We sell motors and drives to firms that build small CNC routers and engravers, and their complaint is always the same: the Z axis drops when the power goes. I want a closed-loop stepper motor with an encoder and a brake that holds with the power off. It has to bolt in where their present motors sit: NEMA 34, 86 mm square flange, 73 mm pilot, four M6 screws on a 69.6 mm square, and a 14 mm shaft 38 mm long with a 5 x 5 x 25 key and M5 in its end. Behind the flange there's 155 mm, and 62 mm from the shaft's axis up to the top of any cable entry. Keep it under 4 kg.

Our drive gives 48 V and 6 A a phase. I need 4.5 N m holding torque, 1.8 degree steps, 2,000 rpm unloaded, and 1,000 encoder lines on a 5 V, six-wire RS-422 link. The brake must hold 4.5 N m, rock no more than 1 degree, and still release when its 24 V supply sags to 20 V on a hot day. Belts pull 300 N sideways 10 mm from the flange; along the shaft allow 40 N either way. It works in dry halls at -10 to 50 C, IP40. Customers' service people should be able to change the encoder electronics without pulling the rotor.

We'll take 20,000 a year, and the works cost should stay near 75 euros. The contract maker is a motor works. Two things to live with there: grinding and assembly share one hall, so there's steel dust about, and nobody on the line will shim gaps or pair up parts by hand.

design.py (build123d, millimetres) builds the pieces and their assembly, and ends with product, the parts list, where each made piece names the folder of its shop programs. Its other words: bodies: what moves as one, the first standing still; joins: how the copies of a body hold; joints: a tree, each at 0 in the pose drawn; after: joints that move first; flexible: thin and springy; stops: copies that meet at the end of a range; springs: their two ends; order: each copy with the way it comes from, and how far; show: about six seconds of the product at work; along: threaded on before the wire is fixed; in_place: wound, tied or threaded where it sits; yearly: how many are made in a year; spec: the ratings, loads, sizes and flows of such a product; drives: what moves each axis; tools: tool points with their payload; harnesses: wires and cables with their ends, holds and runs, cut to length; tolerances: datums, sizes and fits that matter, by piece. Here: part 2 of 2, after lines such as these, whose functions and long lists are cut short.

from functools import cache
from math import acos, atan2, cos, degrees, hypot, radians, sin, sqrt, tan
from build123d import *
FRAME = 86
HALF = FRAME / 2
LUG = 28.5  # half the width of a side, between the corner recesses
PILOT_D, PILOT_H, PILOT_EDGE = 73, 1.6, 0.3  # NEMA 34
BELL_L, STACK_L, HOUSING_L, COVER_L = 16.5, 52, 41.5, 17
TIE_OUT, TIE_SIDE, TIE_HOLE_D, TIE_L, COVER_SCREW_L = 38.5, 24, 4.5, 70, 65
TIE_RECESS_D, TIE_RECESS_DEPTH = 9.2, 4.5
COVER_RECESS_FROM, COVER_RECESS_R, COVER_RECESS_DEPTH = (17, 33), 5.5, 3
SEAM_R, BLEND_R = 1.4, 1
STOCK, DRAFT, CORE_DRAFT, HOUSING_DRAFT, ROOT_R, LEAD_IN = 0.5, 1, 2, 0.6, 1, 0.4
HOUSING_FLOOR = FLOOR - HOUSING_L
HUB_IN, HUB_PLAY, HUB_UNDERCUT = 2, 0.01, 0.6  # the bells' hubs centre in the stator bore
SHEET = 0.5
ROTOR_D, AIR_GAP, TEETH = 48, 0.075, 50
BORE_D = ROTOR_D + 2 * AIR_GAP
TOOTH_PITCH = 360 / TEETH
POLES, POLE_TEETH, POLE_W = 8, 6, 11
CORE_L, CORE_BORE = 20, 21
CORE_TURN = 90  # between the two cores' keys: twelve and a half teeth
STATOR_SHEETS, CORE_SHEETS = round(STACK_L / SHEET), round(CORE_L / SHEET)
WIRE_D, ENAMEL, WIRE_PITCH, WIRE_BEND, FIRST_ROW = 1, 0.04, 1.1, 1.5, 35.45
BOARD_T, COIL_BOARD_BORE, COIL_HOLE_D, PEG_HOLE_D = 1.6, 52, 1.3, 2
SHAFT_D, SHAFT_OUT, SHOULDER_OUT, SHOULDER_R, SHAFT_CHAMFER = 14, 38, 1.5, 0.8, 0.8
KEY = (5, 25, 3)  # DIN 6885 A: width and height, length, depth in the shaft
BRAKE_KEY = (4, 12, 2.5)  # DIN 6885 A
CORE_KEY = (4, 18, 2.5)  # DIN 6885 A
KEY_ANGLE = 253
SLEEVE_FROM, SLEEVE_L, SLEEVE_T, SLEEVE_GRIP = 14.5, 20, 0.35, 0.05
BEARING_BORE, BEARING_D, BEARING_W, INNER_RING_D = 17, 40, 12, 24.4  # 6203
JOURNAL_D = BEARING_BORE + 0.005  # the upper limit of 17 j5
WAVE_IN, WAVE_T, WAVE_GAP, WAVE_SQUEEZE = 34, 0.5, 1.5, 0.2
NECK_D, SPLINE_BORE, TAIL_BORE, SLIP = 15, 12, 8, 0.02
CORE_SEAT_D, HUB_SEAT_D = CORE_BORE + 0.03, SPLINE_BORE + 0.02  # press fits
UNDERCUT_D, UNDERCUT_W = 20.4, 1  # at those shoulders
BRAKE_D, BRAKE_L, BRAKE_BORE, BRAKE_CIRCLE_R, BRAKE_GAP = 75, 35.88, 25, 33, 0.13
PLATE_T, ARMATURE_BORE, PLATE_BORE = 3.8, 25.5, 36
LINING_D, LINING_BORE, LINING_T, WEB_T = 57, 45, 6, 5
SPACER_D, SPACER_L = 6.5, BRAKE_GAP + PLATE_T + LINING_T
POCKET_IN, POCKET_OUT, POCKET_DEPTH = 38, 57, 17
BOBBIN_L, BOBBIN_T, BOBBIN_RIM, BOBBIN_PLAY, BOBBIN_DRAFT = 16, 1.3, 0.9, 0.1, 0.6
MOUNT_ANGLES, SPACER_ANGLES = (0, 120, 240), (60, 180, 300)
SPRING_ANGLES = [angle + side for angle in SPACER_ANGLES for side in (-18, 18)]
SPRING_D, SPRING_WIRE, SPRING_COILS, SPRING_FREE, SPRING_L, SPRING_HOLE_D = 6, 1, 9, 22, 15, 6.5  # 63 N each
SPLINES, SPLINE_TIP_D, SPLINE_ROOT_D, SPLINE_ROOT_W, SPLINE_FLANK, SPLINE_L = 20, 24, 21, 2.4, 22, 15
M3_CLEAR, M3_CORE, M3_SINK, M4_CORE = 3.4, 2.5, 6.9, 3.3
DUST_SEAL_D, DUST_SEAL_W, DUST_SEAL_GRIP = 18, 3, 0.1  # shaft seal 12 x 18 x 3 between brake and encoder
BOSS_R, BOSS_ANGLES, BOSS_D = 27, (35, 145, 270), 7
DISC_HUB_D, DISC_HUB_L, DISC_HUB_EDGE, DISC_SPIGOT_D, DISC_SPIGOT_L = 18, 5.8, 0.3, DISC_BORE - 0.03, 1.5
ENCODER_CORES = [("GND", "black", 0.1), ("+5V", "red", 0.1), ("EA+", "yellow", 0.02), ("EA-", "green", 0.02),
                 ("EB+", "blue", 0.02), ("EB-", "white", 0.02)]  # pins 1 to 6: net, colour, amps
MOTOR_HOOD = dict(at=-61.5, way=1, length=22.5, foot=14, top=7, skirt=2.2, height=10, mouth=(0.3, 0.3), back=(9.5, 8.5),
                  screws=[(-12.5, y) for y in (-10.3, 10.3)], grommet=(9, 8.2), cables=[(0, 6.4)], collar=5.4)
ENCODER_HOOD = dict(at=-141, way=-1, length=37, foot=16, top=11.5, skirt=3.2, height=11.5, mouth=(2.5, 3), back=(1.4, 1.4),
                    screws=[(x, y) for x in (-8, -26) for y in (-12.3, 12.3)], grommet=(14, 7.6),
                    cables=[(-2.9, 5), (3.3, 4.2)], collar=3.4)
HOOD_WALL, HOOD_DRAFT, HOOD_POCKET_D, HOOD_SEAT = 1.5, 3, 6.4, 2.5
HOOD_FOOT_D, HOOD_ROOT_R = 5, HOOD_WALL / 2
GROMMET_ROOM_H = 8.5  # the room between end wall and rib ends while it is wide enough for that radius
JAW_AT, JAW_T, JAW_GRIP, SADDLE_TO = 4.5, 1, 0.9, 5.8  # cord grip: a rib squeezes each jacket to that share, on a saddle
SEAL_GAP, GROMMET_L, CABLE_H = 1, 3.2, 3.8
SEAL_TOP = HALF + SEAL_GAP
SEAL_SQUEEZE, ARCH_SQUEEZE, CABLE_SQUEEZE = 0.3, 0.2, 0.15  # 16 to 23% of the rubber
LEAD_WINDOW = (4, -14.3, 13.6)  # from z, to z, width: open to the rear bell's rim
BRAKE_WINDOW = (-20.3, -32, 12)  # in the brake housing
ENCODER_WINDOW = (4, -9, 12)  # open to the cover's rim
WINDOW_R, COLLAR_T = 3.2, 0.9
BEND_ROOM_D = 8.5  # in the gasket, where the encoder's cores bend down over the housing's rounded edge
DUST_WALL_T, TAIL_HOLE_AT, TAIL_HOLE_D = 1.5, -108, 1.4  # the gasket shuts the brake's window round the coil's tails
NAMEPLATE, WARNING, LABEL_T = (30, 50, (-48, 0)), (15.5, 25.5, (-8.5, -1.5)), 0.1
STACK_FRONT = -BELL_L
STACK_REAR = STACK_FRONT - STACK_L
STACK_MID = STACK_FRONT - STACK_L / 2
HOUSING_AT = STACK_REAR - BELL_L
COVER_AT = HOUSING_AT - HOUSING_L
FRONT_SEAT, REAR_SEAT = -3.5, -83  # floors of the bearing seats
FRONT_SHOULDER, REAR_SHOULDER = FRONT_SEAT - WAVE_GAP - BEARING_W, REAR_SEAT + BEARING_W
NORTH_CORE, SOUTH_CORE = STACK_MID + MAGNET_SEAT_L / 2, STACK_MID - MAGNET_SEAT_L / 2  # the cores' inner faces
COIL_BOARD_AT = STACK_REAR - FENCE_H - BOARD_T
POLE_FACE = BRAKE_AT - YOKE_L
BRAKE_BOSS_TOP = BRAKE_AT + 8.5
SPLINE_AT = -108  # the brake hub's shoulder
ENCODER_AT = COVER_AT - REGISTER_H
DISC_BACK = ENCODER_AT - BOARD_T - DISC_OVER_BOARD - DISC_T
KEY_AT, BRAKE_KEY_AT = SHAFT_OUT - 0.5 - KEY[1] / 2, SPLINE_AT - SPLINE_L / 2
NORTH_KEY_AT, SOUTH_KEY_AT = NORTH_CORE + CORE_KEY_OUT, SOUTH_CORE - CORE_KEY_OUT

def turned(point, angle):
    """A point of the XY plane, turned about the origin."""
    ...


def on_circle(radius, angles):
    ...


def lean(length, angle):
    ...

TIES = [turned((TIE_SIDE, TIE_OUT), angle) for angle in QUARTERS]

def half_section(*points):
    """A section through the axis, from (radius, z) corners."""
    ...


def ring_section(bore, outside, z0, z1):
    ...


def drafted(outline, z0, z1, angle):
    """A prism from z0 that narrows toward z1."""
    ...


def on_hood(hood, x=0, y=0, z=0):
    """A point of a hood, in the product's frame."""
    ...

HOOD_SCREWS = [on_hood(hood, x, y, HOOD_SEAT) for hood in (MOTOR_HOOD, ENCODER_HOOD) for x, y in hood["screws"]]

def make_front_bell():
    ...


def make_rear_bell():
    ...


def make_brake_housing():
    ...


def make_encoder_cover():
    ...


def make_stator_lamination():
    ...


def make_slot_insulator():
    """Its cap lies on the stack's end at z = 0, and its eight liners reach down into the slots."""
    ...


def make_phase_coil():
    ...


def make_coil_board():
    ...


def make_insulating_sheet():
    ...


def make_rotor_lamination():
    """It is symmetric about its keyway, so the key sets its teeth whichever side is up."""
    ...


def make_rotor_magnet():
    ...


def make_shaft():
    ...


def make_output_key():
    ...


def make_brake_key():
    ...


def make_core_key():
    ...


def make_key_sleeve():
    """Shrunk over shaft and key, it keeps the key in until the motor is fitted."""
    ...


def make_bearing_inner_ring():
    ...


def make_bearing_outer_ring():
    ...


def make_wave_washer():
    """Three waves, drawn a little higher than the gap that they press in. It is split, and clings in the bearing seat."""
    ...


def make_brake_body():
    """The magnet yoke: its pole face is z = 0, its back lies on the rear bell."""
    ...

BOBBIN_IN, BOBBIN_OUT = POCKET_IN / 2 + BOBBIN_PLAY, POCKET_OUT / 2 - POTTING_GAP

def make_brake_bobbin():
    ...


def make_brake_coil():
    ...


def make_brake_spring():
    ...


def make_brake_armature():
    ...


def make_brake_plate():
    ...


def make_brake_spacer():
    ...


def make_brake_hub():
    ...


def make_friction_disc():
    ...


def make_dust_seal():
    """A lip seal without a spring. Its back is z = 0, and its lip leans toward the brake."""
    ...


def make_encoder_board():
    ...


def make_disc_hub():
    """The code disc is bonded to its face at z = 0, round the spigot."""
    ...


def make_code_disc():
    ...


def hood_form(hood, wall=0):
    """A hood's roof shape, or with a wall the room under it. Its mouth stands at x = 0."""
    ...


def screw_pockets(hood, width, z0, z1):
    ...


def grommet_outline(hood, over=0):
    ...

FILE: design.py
def motor_top(hood, sunk=0):
    """What a hood stands on, with the castings' drafts and seams, lowered by sunk."""
    line = [(0, -HALF), (0, 0)]
    for rim, length, angle in ((STACK_REAR, BELL_L, DRAFT), (HOUSING_AT, HOUSING_L, HOUSING_DRAFT), (COVER_AT, COVER_L, DRAFT)):
        fall = lean(length + STOCK - SEAM_R, angle)
        line += [(rim, -lean(STOCK, angle)), (rim - length + SEAM_R, -fall), (rim - length, -fall - SEAM_R / 2)]
    with BuildPart() as top:
        with BuildSketch(Plane.XZ):
            Polygon(*[(hood["way"] * (station - hood["at"]), z - SEAL_GAP - sunk) for station, z in [*line, (line[-1][0], -HALF)]], align=None)
        extrude(amount=LUG, both=True)
    return top.part


def hood_skin(hood):
    with BuildPart() as skin:
        add(hood_form(hood))
        fillet(edges().filter_by(lambda e: e.center().Z > 0.1), 0.5)
        add(screw_pockets(hood, HOOD_POCKET_D, hood["height"], HOOD_SEAT), mode=Mode.SUBTRACT)
    return skin.part


def jaw_outline(hood):
    """For each lead a notch that is narrower than its jacket, and opens downward to take it."""
    with BuildSketch(Plane.YZ) as jaws:
        for y, diameter in hood["cables"]:
            r = JAW_GRIP * diameter / 2
            with BuildLine():
                Polyline((y - r, CABLE_H), (y - diameter / 2, 0), (y + diameter / 2, 0), (y + r, CABLE_H))
                CenterArc((y, CABLE_H), r, 0, 180)
            make_face()
    return jaws.sketch


def cable_hood(hood):
    """Its end wall squeezes the grommet, and a rib grips the jackets. Its feet pass the gasket, so that the screws pull on solid material."""
    with BuildSketch() as rib:
        with Locations((-JAW_AT, 0)):
            Rectangle(JAW_T + 2 * lean(hood["height"], DRAFT), 2 * hood["foot"])
    with BuildPart() as hollow:
        add(hood_form(hood, HOOD_WALL))
        add(screw_pockets(hood, HOOD_POCKET_D + 2 * HOOD_WALL, hood["height"], 0), mode=Mode.SUBTRACT)
        add(drafted(rib.sketch, hood["height"], 0, DRAFT), mode=Mode.SUBTRACT)
        with Locations((-JAW_AT, 0, GROMMET_ROOM_H)):
            Box(JAW_AT, 2 * hood["foot"], hood["height"], align=(Align.MIN, Align.CENTER, Align.MIN), mode=Mode.SUBTRACT)
        fillet(edges().filter_by(lambda e: e.center().Z > 0.1), HOOD_ROOT_R)
    with BuildPart() as shell:
        add(hood_skin(hood))
        add(hollow.part, mode=Mode.SUBTRACT)
        extrude(grommet_outline(hood), amount=-GROMMET_L, mode=Mode.SUBTRACT)
        extrude(jaw_outline(hood), amount=SADDLE_TO, dir=(-1, 0, 0), mode=Mode.SUBTRACT)
        with Locations(*hood["screws"]):
            Cylinder(HOOD_FOOT_D / 2, 2 * SEAL_GAP, align=(Align.CENTER, Align.CENTER, Align.MAX))
            Hole(M3_CLEAR / 2)
        add(motor_top(hood), mode=Mode.SUBTRACT)
    return shell.part


def make_motor_hood():
    return cable_hood(MOTOR_HOOD)


def make_encoder_hood():
    return cable_hood(ENCODER_HOOD)


def cable_holes(hood):
    with BuildSketch(Plane.YZ) as holes:
        for y, diameter in hood["cables"]:
            with Locations((y, CABLE_H)):
                Circle(diameter / 2 - CABLE_SQUEEZE)
    return holes.sketch


def window_outline(hood, *windows):
    """Each (rim, window) of the castings, as it lies under a hood."""
    with BuildSketch() as outline:
        for rim, (z0, z1, width) in windows:
            with Locations((hood["way"] * (rim + (min(z0, 0) + z1) / 2 - hood["at"]), 0)):
                RectangleRounded(min(z0, 0) - z1, width, WINDOW_R)
    return outline.sketch


def hood_seal(hood, *windows):
    """Gasket and cable grommet in one, with a collar that lines each (rim, window) of the castings.

    It is drawn unsqueezed. The hood stands on z = 0; the underside follows the motor's top, with a bead in the seam.
    """
    collars = window_outline(hood, *windows)
    with BuildPart() as seal:
        with BuildSketch():
            RectangleRounded(hood["length"], 2 * hood["foot"] - 0.6, 1, align=(Align.MAX, Align.CENTER))
            with Locations(*hood["screws"]):
                Circle(HOOD_FOOT_D / 2 + 0.1, mode=Mode.SUBTRACT)
        extrude(amount=-hood["collar"])
        add(motor_top(hood, SEAL_SQUEEZE), mode=Mode.SUBTRACT)
        extrude(collars, amount=-hood["collar"])
        with BuildSketch():
            offset(collars, -COLLAR_T)
        extrude(amount=-hood["collar"], mode=Mode.SUBTRACT)
        extrude(grommet_outline(hood, ARCH_SQUEEZE), amount=-GROMMET_L)
        with BuildSketch(Plane.YZ.offset(-GROMMET_L)):  # the saddles rise into the hood's jaws
            for y, diameter in hood["cables"]:
                with Locations((y, 0)):
                    Rectangle(JAW_GRIP * diameter, CABLE_H - diameter / 3, align=(Align.CENTER, Align.MIN))
        extrude(amount=GROMMET_L - SADDLE_TO)
        extrude(cable_holes(hood), amount=-SADDLE_TO, mode=Mode.SUBTRACT)
    return seal.part


def make_motor_grommet():
    return hood_seal(MOTOR_HOOD, (STACK_REAR, LEAD_WINDOW))


def make_encoder_grommet():
    brake_window = (HOUSING_AT, BRAKE_WINDOW)
    with BuildPart() as seal:
        add(hood_seal(ENCODER_HOOD, brake_window, (COVER_AT, ENCODER_WINDOW)))
        extrude(window_outline(ENCODER_HOOD, brake_window), amount=-DUST_WALL_T)
        with Locations((ENCODER_HOOD["at"] - TAIL_HOLE_AT, 0)):
            Hole(TAIL_HOLE_D / 2)
        with Locations((ENCODER_HOOD["at"] - COVER_AT, 0)):
            Hole(BEND_ROOM_D / 2)
    return seal.part


LABEL_R = 1.5


def label(along, across):
    with BuildPart() as film:
        with BuildSketch():
            RectangleRounded(along, across, LABEL_R)
        extrude(amount=LABEL_T)
    return film.part


def make_nameplate():
    return label(*NAMEPLATE[:2])


def make_warning_label():
    return label(*WARNING[:2])


# ---------------------------------------------------------------- screws

def shank_section(d, length):
    return half_section((0, 0), (d / 2, 0), (d / 2, 0.12 * d - length), (0.38 * d, -length), (0, -length))


def hex_socket(across_flats, z):
    with BuildSketch(Plane.XY.offset(z)) as socket:
        RegularPolygon(across_flats / 2, 6, major_radius=False)
    return socket.sketch


def pan_screw(d, length, head_d, head_h):
    with BuildPart() as screw:
        revolve(ring_section(0, head_d, 0, head_h), Axis.Z)
        fillet(edges().filter_by(GeomType.CIRCLE).sort_by(Axis.Z)[-1], 0.6 * head_h)
        revolve(shank_section(d, length), Axis.Z)
        with BuildSketch(Plane.XZ, Plane.YZ):  # cross recess
            Polygon((-d / 2, head_h), (-d / 8, head_h / 4), (d / 8, head_h / 4), (d / 2, head_h), align=None)
        extrude(amount=d / 8, both=True, mode=Mode.SUBTRACT)
    return screw.part


def make_tie_screw():
    return pan_screw(4, TIE_L, 7, 2.6)  # JIS B 1111, length 0 to -1: tie and cover screws share a hole, 1 mm or more apart


def make_cover_screw():
    return pan_screw(4, COVER_SCREW_L, 7, 2.6)  # JIS B 1111, length 0 to -1


def make_hood_screw():
    return pan_screw(3, 8, 5.6, 2.4)  # ISO 7045


def make_board_screw():
    return pan_screw(3, 6, 5.6, 2.4)  # ISO 7045


def make_brake_screw():
    with BuildPart() as screw:  # ISO 4762 M4 x 30
        revolve(ring_section(0, 7, 0, 4), Axis.Z)
        revolve(shank_section(4, 30), Axis.Z)
        extrude(hex_socket(3, 4), amount=-2.2, mode=Mode.SUBTRACT)
    return screw.part


PLATE_SCREW_HEAD = 6.72


def make_plate_screw():
    with BuildPart() as screw:  # ISO 10642 M3 x 25: it catches its thread before the springs press
        revolve(half_section((0, 0), (PLATE_SCREW_HEAD / 2, 0), (0, -PLATE_SCREW_HEAD / 2)), Axis.Z)
        revolve(shank_section(3, 25), Axis.Z)
        extrude(hex_socket(2, 0), amount=-1.3, mode=Mode.SUBTRACT)
    return screw.part


SET_SCREW_L = 5


def make_set_screw():
    with BuildPart() as screw:  # ISO 4026 M3 x 5
        revolve(shank_section(3, SET_SCREW_L), Axis.Z)
        extrude(hex_socket(1.5, 0), amount=-2, mode=Mode.SUBTRACT)
    return screw.part


# ---------------------------------------------------------------- places

MOTOR = Location(Plane((0, 0, HALF), x_dir=(0, 1, 0), z_dir=(1, 0, 0)))
REARWARD = Rot(0, 180, 0)


def at(z, point=(0, 0)):
    """A place in the frame, at station z."""
    return MOTOR * Pos(*point, z)


def on_rotor(z, radius=0, angle=0):
    """A place on the rotor, at station z, at that angle from the output key."""
    return MOTOR * Rot(0, 0, KEY_ANGLE + angle) * Pos(radius, 0, z)


def on_top(hood):
    return Location(Plane(on_hood(hood), x_dir=(hood["way"], 0, 0), z_dir=(0, 0, 1)))


def spot(z, point=(0, 0)):
    return [z, point[0], HALF + point[1]]


def on_side(z, y):
    return Pos(z, -HALF, HALF + y) * Rot(90, 0, 0)


SPRINGS = on_circle(BRAKE_CIRCLE_R, SPRING_ANGLES)
SPACERS = on_circle(BRAKE_CIRCLE_R, SPACER_ANGLES)
ARMATURE_AT = POLE_FACE - BRAKE_GAP
PLATE_AT = POLE_FACE - SPACER_L
PLATE_SCREW_AT = PLATE_AT - PLATE_T + (M3_SINK - PLATE_SCREW_HEAD) / 2

if __name__ == "__main__":
    stator_lamination, rotor_lamination = make_stator_lamination(), make_rotor_lamination()
    insulator, coil = make_slot_insulator(), make_phase_coil()
    inner_ring, outer_ring = make_bearing_inner_ring(), make_bearing_outer_ring()
    spring, spacer = make_brake_spring(), make_brake_spacer()
    tie_screw, cover_screw = make_tie_screw(), make_cover_screw()
    hood_screw, board_screw = make_hood_screw(), make_board_screw()
    brake_screw, plate_screw = make_brake_screw(), make_plate_screw()
    core_key = make_core_key()
    assembly = Compound(children=[
        at(0) * make_front_bell(),  # Front bell-1
        at(STACK_REAR) * make_rear_bell(),  # Rear bell-1
        at(HOUSING_AT) * make_brake_housing(),  # Brake housing-1
        at(COVER_AT) * make_encoder_cover(),  # Encoder cover-1
        *[at(STACK_REAR + k * SHEET) * stator_lamination for k in range(STATOR_SHEETS)],  # Stator lamination
        at(STACK_FRONT) * insulator,  # Slot insulator-1
        at(STACK_REAR) * REARWARD * insulator,  # Slot insulator-2
        *[at(STACK_MID) * place * coil for place in PolarLocations(FIRST_ROW, POLES)],  # Phase coil
        at(COIL_BOARD_AT) * make_coil_board(),  # Coil board-1
        at(BRAKE_BOSS_TOP) * make_insulating_sheet(),  # Insulating sheet-1
        on_rotor(0) * make_shaft(),  # Shaft-1
        on_rotor(SOUTH_KEY_AT, CORE_BORE / 2 - CORE_KEY[2]) * core_key,  # Core key-1
        on_rotor(NORTH_KEY_AT, CORE_BORE / 2 - CORE_KEY[2], CORE_TURN) * core_key,  # Core key-2
        *[on_rotor(SOUTH_CORE - k * SHEET) * Rot(180, 0, 0) * rotor_lamination for k in range(CORE_SHEETS)],  # Rotor lamination
        on_rotor(STACK_MID) * make_rotor_magnet(),  # Rotor magnet-1
        *[on_rotor(NORTH_CORE + k * SHEET, 0, CORE_TURN) * rotor_lamination for k in range(CORE_SHEETS)],  # Rotor lamination
        *[at(z) * inner_ring for z in (FRONT_SHOULDER, REAR_SEAT)],  # Bearing inner ring
        *[at(z) * outer_ring for z in (FRONT_SHOULDER, REAR_SEAT)],  # Bearing outer ring
        at(FRONT_SEAT - WAVE_GAP) * make_wave_washer(),  # Wave washer-1
        *[at(-TIE_RECESS_DEPTH, p) * tie_screw for p in TIES],  # Tie screw, thread lock
        on_rotor(KEY_AT, SHAFT_D / 2 - KEY[2]) * make_output_key(),  # Output key-1
        on_rotor(SLEEVE_FROM) * make_key_sleeve(),  # Key sleeve-1
        on_rotor(BRAKE_KEY_AT, SPLINE_BORE / 2 - BRAKE_KEY[2]) * make_brake_key(),  # Brake key-1
        on_rotor(SPLINE_AT - SPLINE_L) * make_brake_hub(),  # Brake hub-1
        at(POLE_FACE) * make_brake_body(),  # Brake body-1
        at(POLE_FACE + POCKET_DEPTH - BOBBIN_L) * make_brake_bobbin(),  # Brake bobbin-1
        at(POLE_FACE + POCKET_DEPTH - BOBBIN_L) * make_brake_coil(),  # Brake coil-1
        *[at(ARMATURE_AT, p) * spring for p in SPRINGS],  # Brake spring
        *[at(PLATE_AT, p) * spacer for p in SPACERS],  # Brake spacer
        at(ARMATURE_AT - PLATE_T) * make_brake_armature(),  # Brake armature-1
        on_rotor(PLATE_AT + LINING_T / 2) * make_friction_disc(),  # Friction disc-1
        at(PLATE_AT) * Rot(180, 0, 0) * make_brake_plate(),  # Brake plate-1
        *[at(PLATE_SCREW_AT, p) * REARWARD * plate_screw for p in SPACERS],  # Plate screw, thread lock
        *[at(POLE_FACE, p) * REARWARD * brake_screw for p in on_circle(BRAKE_CIRCLE_R, MOUNT_ANGLES)],  # Brake screw, thread lock
        at(HOUSING_AT + HOUSING_FLOOR - DUST_SEAL_W) * make_dust_seal(),  # Dust seal-1
        at(ENCODER_AT) * REARWARD * make_encoder_board(),  # Encoder board-1
        *[at(ENCODER_AT - BOARD_T, p) * REARWARD * board_screw for p in on_circle(BOSS_R, BOSS_ANGLES)],  # Board screw, thread lock
        on_rotor(DISC_BACK) * make_disc_hub(),  # Disc hub-1
        on_rotor(DISC_BACK) * make_code_disc(),  # Encoder disc-1
        on_rotor(DISC_BACK - DISC_HUB_L / 2, (TAIL_BORE - SLIP) / 2 + SET_SCREW_L) * Rot(0, 90, 0) * make_set_screw(),  # Set screw, thread lock-1
        *[at(COVER_AT - COVER_L + COVER_RECESS_DEPTH, p) * REARWARD * cover_screw for p in TIES],  # Cover screw, thread lock
        on_top(MOTOR_HOOD) * make_motor_grommet(),  # Motor grommet-1
        on_top(MOTOR_HOOD) * make_motor_hood(),  # Motor hood-1
        on_top(ENCODER_HOOD) * make_encoder_grommet(),  # Encoder grommet-1
        on_top(ENCODER_HOOD) * make_encoder_hood(),  # Encoder hood-1
        *[Pos(*p) * hood_screw for p in HOOD_SCREWS],  # Hood screw, thread lock
        on_side(*NAMEPLATE[2]) * make_nameplate(),  # Nameplate-1
        on_side(*WARNING[2]) * make_warning_label(),  # Warning label-1
    ])


# ---------------------------------------------------------------- product

def copies(piece, count):
    return [f"{piece}-{k + 1}" for k in range(count)]


def made(folder, material, finish, **more):
    return {"folder": folder, "material": material, "finish": finish, **more}


def fit(diameter, z, size, **more):
    return {"at": [-diameter / 2, 0, z], "size": size, **more}


def bell_fits(rim, seat, hub, *more):
    """A bell seats on its rim and centres by its hub. Both are turned in one chucking with the bearing seat."""
    spigot = fit(BORE_D - HUB_PLAY, hub, "h6")
    return {"datums": [[0, 1.5 - HALF, rim], spigot["at"]], "features": [fit(BEARING_D, seat, "H6", position=0.025), spigot, *more]}


def put(names, way, travel):
    return {"put": [names] if isinstance(names, str) else names, "from": way, "travel": travel}


FRONT, REAR, UP, SIDE = [1, 0, 0], [-1, 0, 0], [0, 0, 1], [0, -1, 0]
KEY_SIDE, NORTH_KEY_SIDE = [0, *turned((1, 0), KEY_ANGLE)], [0, *turned((1, 0), KEY_ANGLE + CORE_TURN)]
STATOR_STACK = copies("Stator lamination", STATOR_SHEETS)
CORES = copies("Rotor lamination", 2 * CORE_SHEETS)
SOUTH_SHEETS, NORTH_SHEETS = CORES[:CORE_SHEETS], CORES[CORE_SHEETS:]  # each from the magnet outward
ROTOR_STACK = [*reversed(SOUTH_SHEETS), "Rotor magnet-1", *NORTH_SHEETS]
COILS = copies("Phase coil", POLES)
BEARING = "ball bearing 6203-2Z C3, 17 x 40 x 12"
TIE_THREAD, COVER_THREAD = [[{"male": True, "d": 4, "pitch": 0.7, "from": [0, 0, 25 - length], "to": [0, 0, -length]}]
                            for length in (TIE_L, COVER_SCREW_L)]
BRAKE_CORES = [("+24V", "brown", 0.55), ("0V", "blue", 0.55)]
BRAKE_PLUG = on_hood(ENCODER_HOOD, -22, ENCODER_HOOD["cables"][1][0], CABLE_H)  # an inline pair under the hood
TAIL_LOOP = [(-29, -2, 8), (-23, -4, 5), (-27, -4, 2), (-31, 0, 3)]  # their slack lies under the hood
LEAD_STUB, JACKET_IN = 8, 4  # each lead runs on 500 mm to the drive, the encoder's to a DB9 plug


def harness(name, after, entry, kind, size, cores, ends, runs):
    """A lead: its jacket comes in through a grommet and the hood's jaw, and its cores go on alone.

    entry: the hood, its sizes and the number of the cable hole. cores: net, colour, amps and the pin that it ends on.
    """
    clamp, hood, hole = entry
    y, diameter = hood["cables"][hole]
    inward = [-hood["way"], 0, 0]
    return {"name": name, "after": after,
            "ends": {"drive": {"by": "open", "at": on_hood(hood, LEAD_STUB, y, CABLE_H), "out": inward},
                     "strip": {"by": "strip", "at": on_hood(hood, -JAW_AT - JACKET_IN, y, CABLE_H), "along": inward}, **ends},
            "holds": {"jaw": {"by": clamp, "at": on_hood(hood, -JAW_AT, y, CABLE_H), "along": inward, "after": clamp}},
            "runs": [["drive", LEAD_STUB + JAW_AT, "jaw", JACKET_IN, "strip"], *runs],
            "cables": [{"kind": kind, "d": diameter, "from": "drive", "to": "strip",
                        "cores": [[net, str(k), str(k), colour, amps] for k, (net, colour, amps, _) in enumerate(cores, 1)]}],
            "wires": [[net, f"strip.{k}", pin, f"{size} {colour}", amps] for k, (net, colour, amps, pin) in enumerate(cores, 1)]}


product = {
    "name": "Closed-loop stepper motor with brake, 86 mm frame, 4.5 N m",
    "yearly": 20000,
    "pieces": {
        "Front bell": made("front_bell", "aluminium A380", "#1b1b1b paint"),
        "Rear bell": made("rear_bell", "aluminium A380", "#1b1b1b paint"),
        "Brake housing": made("brake_housing", "aluminium A380", "#1b1b1b paint"),
        "Encoder cover": made("encoder_cover", "aluminium A380", "#1b1b1b paint"),
        "Stator lamination": made("stator_lamination", "electrical steel M400-50A", "#1b1b1b paint"),  # only the stack's outside is painted
        "Slot insulator": made("slot_insulator", "PA6", "white plastic"),
        "Phase coil": made("phase_coil", "copper", "copper", flexible=True),  # class F enamelled wire, drawn bare
        "Coil board": made("coil_board", "FR4", "green plastic"),
        "Insulating sheet": made("insulating_sheet", "PET", "white plastic"),
        "Shaft": made("shaft", "stainless steel 303", "stainless steel"),
        "Rotor lamination": made("rotor_lamination", "electrical steel M400-50A", "steel"),
        "Brake hub": made("brake_hub", "sintered steel", "steel"),
        "Brake body": made("brake_body", "sintered steel", "blackened steel"),
        "Brake bobbin": made("brake_bobbin", "PBT-GF30", "white plastic"),
        "Brake spring": made("brake_spring", "spring steel", "steel"),
        "Brake spacer": made("brake_spacer", "sintered stainless steel", "stainless steel"),
        "Brake armature": made("brake_armature", "mild steel S235", "nickel"),
        "Friction disc": made("friction_disc", "bakelite", "#5a4632 plastic"),  # binds a lining guaranteed for 0.35 on nickel-plated steel
        "Brake plate": made("brake_plate", "mild steel S235", "nickel"),
        "Encoder board": made("encoder_board", "FR4", "green plastic"),
        "Disc hub": made("disc_hub", "aluminium 6061-T6", "aluminium"),
        "Motor hood": made("motor_hood", "PA6-GF30", "black plastic"),
        "Encoder hood": made("encoder_hood", "PA6-GF30", "black plastic"),
        "Motor grommet": made("motor_grommet", "rubber NBR", "black rubber"),
        "Encoder grommet": made("encoder_grommet", "rubber NBR", "black rubber"),
        "Nameplate": made("nameplate", "PET", "white plastic"),
        "Warning label": made("warning_label", "PET", "white plastic"),  # bears the hot-surface sign, ISO 7010 W017
        "Rotor magnet": {"bought": "ring magnet NdFeB N38SH 46 x 23.1 x 5 (0 to -0.05), oriented axially, unmagnetised", "finish": "nickel", "grams": 46},
        "Bearing inner ring": {"bought": BEARING, "material": "bearing steel 100Cr6", "finish": "steel", "grams": 20},
        "Bearing outer ring": {"bought": BEARING, "material": "bearing steel 100Cr6", "finish": "steel", "grams": 46},
        "Wave washer": {"bought": "split wave spring washer 40 x 34 x 0.5 for a 6203, clings in its bore, free height 4.3, 105 N",
                        "material": "spring steel", "finish": "blackened steel", "grams": 1.4, "flexible": True},
        "Output key": {"bought": "parallel key DIN 6885 A 5 x 5 x 25", "material": "steel C45", "finish": "steel", "grams": 4.7},
        "Brake key": {"bought": "parallel key DIN 6885 A 4 x 4 x 12", "material": "steel C45", "finish": "steel", "grams": 1.4},
        "Core key": {"bought": "parallel key DIN 6885 A 4 x 4 x 18", "material": "steel C45", "finish": "steel", "grams": 2.2},
        "Key sleeve": {"bought": "heat-shrink tube 18 x 20", "material": "PVC", "finish": "black plastic", "grams": 0.5, "flexible": True},
        "Brake coil": {"bought": "enamelled copper wire 0.28, class F, wound to a coil of 1,030 turns, 24 V 13 W", "material": "copper",
                       "finish": "copper", "grams": 87},  # only the wire is bought: the maker winds it in layers
        "Encoder disc": {"bought": "reflective encoder disc 42 x 12 x 0.5, 1,000 lines", "material": "aluminium 5052-H32",
                         "finish": "chrome", "grams": 1.7},
        "Dust seal": {"bought": "rotary shaft seal VC 12 x 18 x 3, FKM", "material": "rubber FKM", "finish": "black rubber", "grams": 0.8},
        "Tie screw, thread lock": {"bought": "pan head screw JIS B 1111 M4 x 70", "material": "bolt steel 23MnB4", "finish": "zinc steel",
                      "grams": 6.4, "threads": TIE_THREAD},
        "Cover screw, thread lock": {"bought": "pan head screw JIS B 1111 M4 x 65, black", "material": "bolt steel 23MnB4", "finish": "blackened steel",
                        "grams": 6, "threads": COVER_THREAD},
        "Brake screw, thread lock": {"bought": "ISO4762 M4x30"},
        "Plate screw, thread lock": {"bought": "ISO10642 M3x25"},
        "Board screw, thread lock": {"bought": "ISO7045 M3x6"},
        "Hood screw, thread lock": {"bought": "ISO7045 M3x8", "finish": "blackened steel"},
        "Set screw, thread lock": {"bought": "ISO4026 M3x5"},
    },
    "bodies": {
        "frame": ["Front bell-1"],
        "rotor": ["Shaft-1", *ROTOR_STACK, *copies("Bearing inner ring", 2), "Output key-1", "Key sleeve-1", "Brake key-1",
                  *copies("Core key", 2), "Brake hub-1", "Disc hub-1", "Encoder disc-1", "Set screw, thread lock-1"],
        "armature": ["Brake armature-1"],
        "lining": ["Friction disc-1"],
    },
    "joins": [
        *[[a, b, "glue"] for stack in (STATOR_STACK, ROTOR_STACK) for a, b in zip(stack, stack[1:])],  # interlocked, then varnished or bonded
        *[[sheet, "Shaft-1", "press"] for core in (SOUTH_SHEETS, NORTH_SHEETS) for sheet in core[round(UNDERCUT_W / SHEET):]],
        ["Slot insulator-1", STATOR_STACK[-1], "glue"], ["Slot insulator-2", STATOR_STACK[0], "glue"],  # impregnating varnish
        *[[name, "Slot insulator-1", "glue"] for name in COILS],
        *[[name, "Coil board-1", "solder"] for name in COILS],
        ["Insulating sheet-1", "Rear bell-1", "glue"],
        *[[name, "Shaft-1", "press"] for name in (*copies("Bearing inner ring", 2), *copies("Core key", 2), "Output key-1", "Brake key-1", "Brake hub-1")],
        ["Key sleeve-1", "Shaft-1", "press"], ["Wave washer-1", "Front bell-1", "press"],  # one is shrunk on, one springs into its bore
        ["Brake coil-1", "Brake bobbin-1", "tie"], ["Brake bobbin-1", "Brake body-1", "glue"],  # wound on, then potted; the resin is left out
        ["Dust seal-1", "Brake housing-1", "press"], ["Encoder disc-1", "Disc hub-1", "glue"],
        ["Nameplate-1", STATOR_STACK[30], "glue"], ["Warning label-1", "Front bell-1", "glue"],
    ],
    "joints": [
        {"name": "shaft", "type": "hinge", "on": "frame", "moves": "rotor", "at": spot(0), "axis": FRONT,
         "after": {"brake": BRAKE_GAP, "disc float": BRAKE_GAP / 2}},
        # The brake coil pulls the armature off the disc with about 220 of its 565 ampere-turns.
        {"name": "brake", "type": "slide", "on": "frame", "moves": "armature", "at": spot(ARMATURE_AT), "axis": FRONT, "range": [0, BRAKE_GAP]},
        {"name": "disc float", "type": "slide", "on": "rotor", "moves": "lining", "at": spot(PLATE_AT), "axis": FRONT,
         "range": [0, BRAKE_GAP], "after": {"brake": BRAKE_GAP}},
    ],
    "stops": [
        {"joint": "brake", "at": 0, "between": ["Brake armature-1", "Friction disc-1"]},
        {"joint": "brake", "at": BRAKE_GAP, "between": ["Brake armature-1", "Brake body-1"]},
        {"joint": "disc float", "at": 0, "between": ["Friction disc-1", "Brake plate-1"]},
        {"joint": "disc float", "at": BRAKE_GAP, "between": ["Friction disc-1", "Brake armature-1"]},
    ],
    "springs": [{"copy": name, "from": ["frame", spot(ARMATURE_AT + SPRING_L, p)], "to": ["armature", spot(ARMATURE_AT, p)]}
                for name, p in zip(copies("Brake spring", len(SPRINGS)), SPRINGS)],
    "drives": [
        {"joint": "shaft", "by": ["Phase coil-3", "Rotor magnet-1"], "rated": 3.2, "peak": 4.5, "speed": 12000, "brake": True},
    ],
    "tools": [{"on": "Shaft-1", "at": spot(10), "payload_kg": 30}],
    # Phases A and B: 48 V, 6 A each, from the cabinet's closed-loop drive, by the motor lead to the coil board.
    # Encoder: 5 V, 0.1 A from the same drive; channels A and B return as RS-422 pairs by the screened encoder lead (DB9 pins 1 to 6).
    # Brake: 24 V, 0.55 A from the cabinet's brake relay with its surge suppressor, by the brake lead. A stop cuts drive and relay.
    "harnesses": [
        harness("Motor lead", "Coil board-1", ("Motor hood-1", MOTOR_HOOD, 0), "4x0.75 silicone cable", "0.75 mm2 silicone",
                [("A+", "red", 6, "a.1"), ("A-", "blue", 6, "a.2"), ("B+", "green", 6, "b.1"), ("B-", "black", 6, "b.2")],
                {"a": {"board": "Coil board-1", "ref": "J1", "out": UP}, "b": {"board": "Coil board-1", "ref": "J2", "out": UP}},
                [["strip", 25, "a"], ["strip", 25, "b"]]),
        harness("Encoder lead", "Set screw, thread lock-1", ("Encoder hood-1", ENCODER_HOOD, 0),
                "6x0.14 screened cable, twisted pairs, 105 C", "0.14 mm2",
                [(*core, f"socket.{k}") for k, core in enumerate(ENCODER_CORES, 1)],
                {"socket": {"board": "Encoder board-1", "ref": "J1"}}, [["strip", 26, spot(COVER_AT - 1, (0, HALF + 2)), "socket"]]),
        harness("Brake lead", "Encoder grommet-1", ("Encoder hood-1", ENCODER_HOOD, 1), "2x0.14 cable, 105 C", "0.14 mm2",
                [(*core, f"socket.{k}") for k, core in enumerate(BRAKE_CORES, 1)],
                {"socket": {"by": "JST PH 2", "at": BRAKE_PLUG, "out": REAR, "row": SIDE, "mates": "Brake coil tails.plug"}},
                [["strip", 11.5, "socket"]]),
        # The tails are led through the housing's window before it slides on, and lie in its groove meanwhile.
        {"name": "Brake coil tails", "after": "Brake coil-1",
         "ends": {"coil": {"on": "Brake coil-1", "by": "lead", "at": spot(POLE_FACE + 2.5, (0, BOBBIN_OUT)), "out": UP, "row": SIDE, "pitch": 1.1},
                  "plug": {"by": "JST PH 2", "at": BRAKE_PLUG, "out": FRONT, "row": SIDE, "mates": "Brake lead.socket",
                           "after": "Encoder grommet-1", "fitted_in_place": True}},
         "holds": {"gasket": {"by": "Encoder grommet-1", "at": spot(TAIL_HOLE_AT, (0, SEAL_TOP - DUST_WALL_T / 2)), "along": UP,
                              "after": "Encoder grommet-1"}},
         "runs": [["coil", 16, "gasket", 38, *[on_hood(ENCODER_HOOD, *p) for p in TAIL_LOOP], "plug"]],
         "wires": [[net, f"coil.{k}", f"plug.{k}", f"0.14 mm2 PTFE {colour}", amps] for k, (net, colour, amps) in enumerate(BRAKE_CORES, 1)]},
    ],
    # Laminations go in as interlocked stacks, and the grommets are threaded on their leads beforehand
    "order": [
        {"group": "stator", "steps": [
            {"put": STATOR_STACK[:1]}, *[put(sheet, FRONT, 2) for sheet in STATOR_STACK[1:]],
            put("Slot insulator-1", FRONT, 30), put("Slot insulator-2", REAR, 30),
            {"put": COILS, "in_place": "wound"}, put("Coil board-1", REAR, 10)]},
        {"group": "rotor", "steps": [
            {"put": ["Shaft-1"]}, put("Core key-1", KEY_SIDE, 10), *[put(sheet, REAR, 100) for sheet in SOUTH_SHEETS],
            put("Rotor magnet-1", FRONT, 100), put("Core key-2", NORTH_KEY_SIDE, 20), *[put(sheet, FRONT, 100) for sheet in NORTH_SHEETS],
            # The teeth are now ground between the shaft's centres, and washed.
            # Rear bearing and brake hub are pressed on with the shaft's output end on the anvil, so no force passes any balls.
            put(["Bearing inner ring-2", "Bearing outer ring-2"], REAR, 75), put("Brake key-1", KEY_SIDE, 10), put("Brake hub-1", REAR, 40),
            put(["Bearing inner ring-1", "Bearing outer ring-1"], FRONT, 60)]},
        {"group": "front end", "steps": [{"put": ["Front bell-1"]}, put("Wave washer-1", REAR, 20)]},
        {"group": "brake coil", "steps": [{"put": ["Brake bobbin-1"]}, {"put": ["Brake coil-1"], "in_place": "wound"}]},
        {"group": "brake magnet", "steps": [{"put": ["Brake body-1"]}, put("@brake coil", REAR, 25)]},
        {"group": "housing", "steps": [{"put": ["Brake housing-1"]}, put("Dust seal-1", FRONT, 45)]},
        {"group": "code wheel", "steps": [{"put": ["Disc hub-1"]}, put("Encoder disc-1", FRONT, 5)]},
        {"put": ["Rear bell-1"]}, put("Insulating sheet-1", FRONT, 20), put("@stator", FRONT, 20), put("@rotor", FRONT, 140),
        put("@front end", FRONT, 65), put(copies("Tie screw, thread lock", 4), FRONT, 115),
        # The rotor is now magnetised in the closed motor.
        # The brake is built round its hub: the disc lies in the splines before the screws draw the springs down.
        put("@brake magnet", REAR, 60), put(copies("Brake screw, thread lock", 3), REAR, 65), put(copies("Brake spring", 6), REAR, 50),
        put(copies("Brake spacer", 3), REAR, 35), put("Brake armature-1", REAR, 35), put("Friction disc-1", REAR, 30),
        put("Brake plate-1", REAR, 25), put(copies("Plate screw, thread lock", 3), REAR, 45), put("@housing", REAR, 60),
        put("Encoder board-1", REAR, 20), put(copies("Board screw, thread lock", 3), REAR, 20),
        put("@code wheel", REAR, 15), put("Set screw, thread lock-1", KEY_SIDE, 55),
        put("Encoder cover-1", REAR, 20), put(copies("Cover screw, thread lock", 4), REAR, 75),
        put(["Motor grommet-1", "Encoder grommet-1"], UP, 10), put(["Motor hood-1", "Encoder hood-1"], UP, 15),
        put(copies("Hood screw, thread lock", 6), UP, 20),
        put("Output key-1", KEY_SIDE, 55), put("Key sleeve-1", FRONT, 30), put(["Nameplate-1", "Warning label-1"], SIDE, 5),
    ],
    "show": [
        {"move": {"brake": BRAKE_GAP, "disc float": BRAKE_GAP / 2}, "seconds": 0.4},
        *[{"move": {"shaft": angle}, "seconds": 0.6} for angle in (90, 180, 270)],
        {"move": {"shaft": 1080}, "seconds": 2},
        {"move": {"shaft": 720}, "seconds": 1.4},
        {"move": {"brake": 0, "disc float": 0}, "seconds": 0.4},
    ],

    # Of the 0.075 air gap, hub play takes 0.013 at worst, seat play 0.014, the seat's place 0.013, the bearing's run-out 0.015,
    # the teeth's 0.005, and the rated side load 0.01. The brake's gap stays within 0.13 +-0.07.
    "tolerances": {
        "Front bell": bell_fits(-BELL_L, FRONT_SHOULDER + 6, -BELL_L - 0.5, fit(PILOT_D, PILOT_H / 2, "h7", position=0.04),
                                {"at": [0, 3 - HALF, 0], "place": 0.04}),
        "Rear bell": bell_fits(0, REAR_SEAT - STACK_REAR + 6, 0.5),
        "Stator lamination": {"features": [{"at": [*turned((BORE_D / 2, 0), TOOTH_PITCH / 2), SHEET / 2], "size": "H6"}]},
        "Rotor lamination": {"features": [{"at": [*turned((ROTOR_D / 2, 0), TOOTH_PITCH / 2), SHEET / 2], "size": "h6", "position": 0.01},
                                          fit(CORE_BORE, SHEET / 2, "H6")]},
        "Shaft": {"features": [fit(SHAFT_D, 6, "h6"), fit(JOURNAL_D, FRONT_SHOULDER + 6, "h5"), fit(JOURNAL_D, REAR_SEAT + 6, "h5"),
                               fit(CORE_SEAT_D, NORTH_KEY_AT, "js6"), fit(CORE_SEAT_D, SOUTH_KEY_AT, "js6"), fit(HUB_SEAT_D, BRAKE_KEY_AT, "js5")]},
        "Brake hub": {"features": [fit(SPLINE_BORE, SPLINE_L / 2, "H6")]},
        "Brake housing": {"features": [fit(DUST_SEAL_D, HOUSING_FLOOR - DUST_SEAL_W / 2, "H8")]},
        "Friction disc": {"features": [{"at": [LINING_D / 2 - 3, 0, LINING_T / 2], "place": 0.03}]},
    },
    "spec": {"grams": 3710, "size": [SHAFT_OUT - COVER_AT + COVER_L, FRAME, None], "mates": [["Front bell-1", "NEMA 34"]],
             "volts": 48, "rpm": 2000, "celsius": [-10, 50], "ambient": 50,
             "loads": [{"on": "Shaft-1", "newtons": 300, "way": [0, 0, -1], "at": spot(10)}, {"joint": "shaft", "newton_metres": 4.5}]},
}
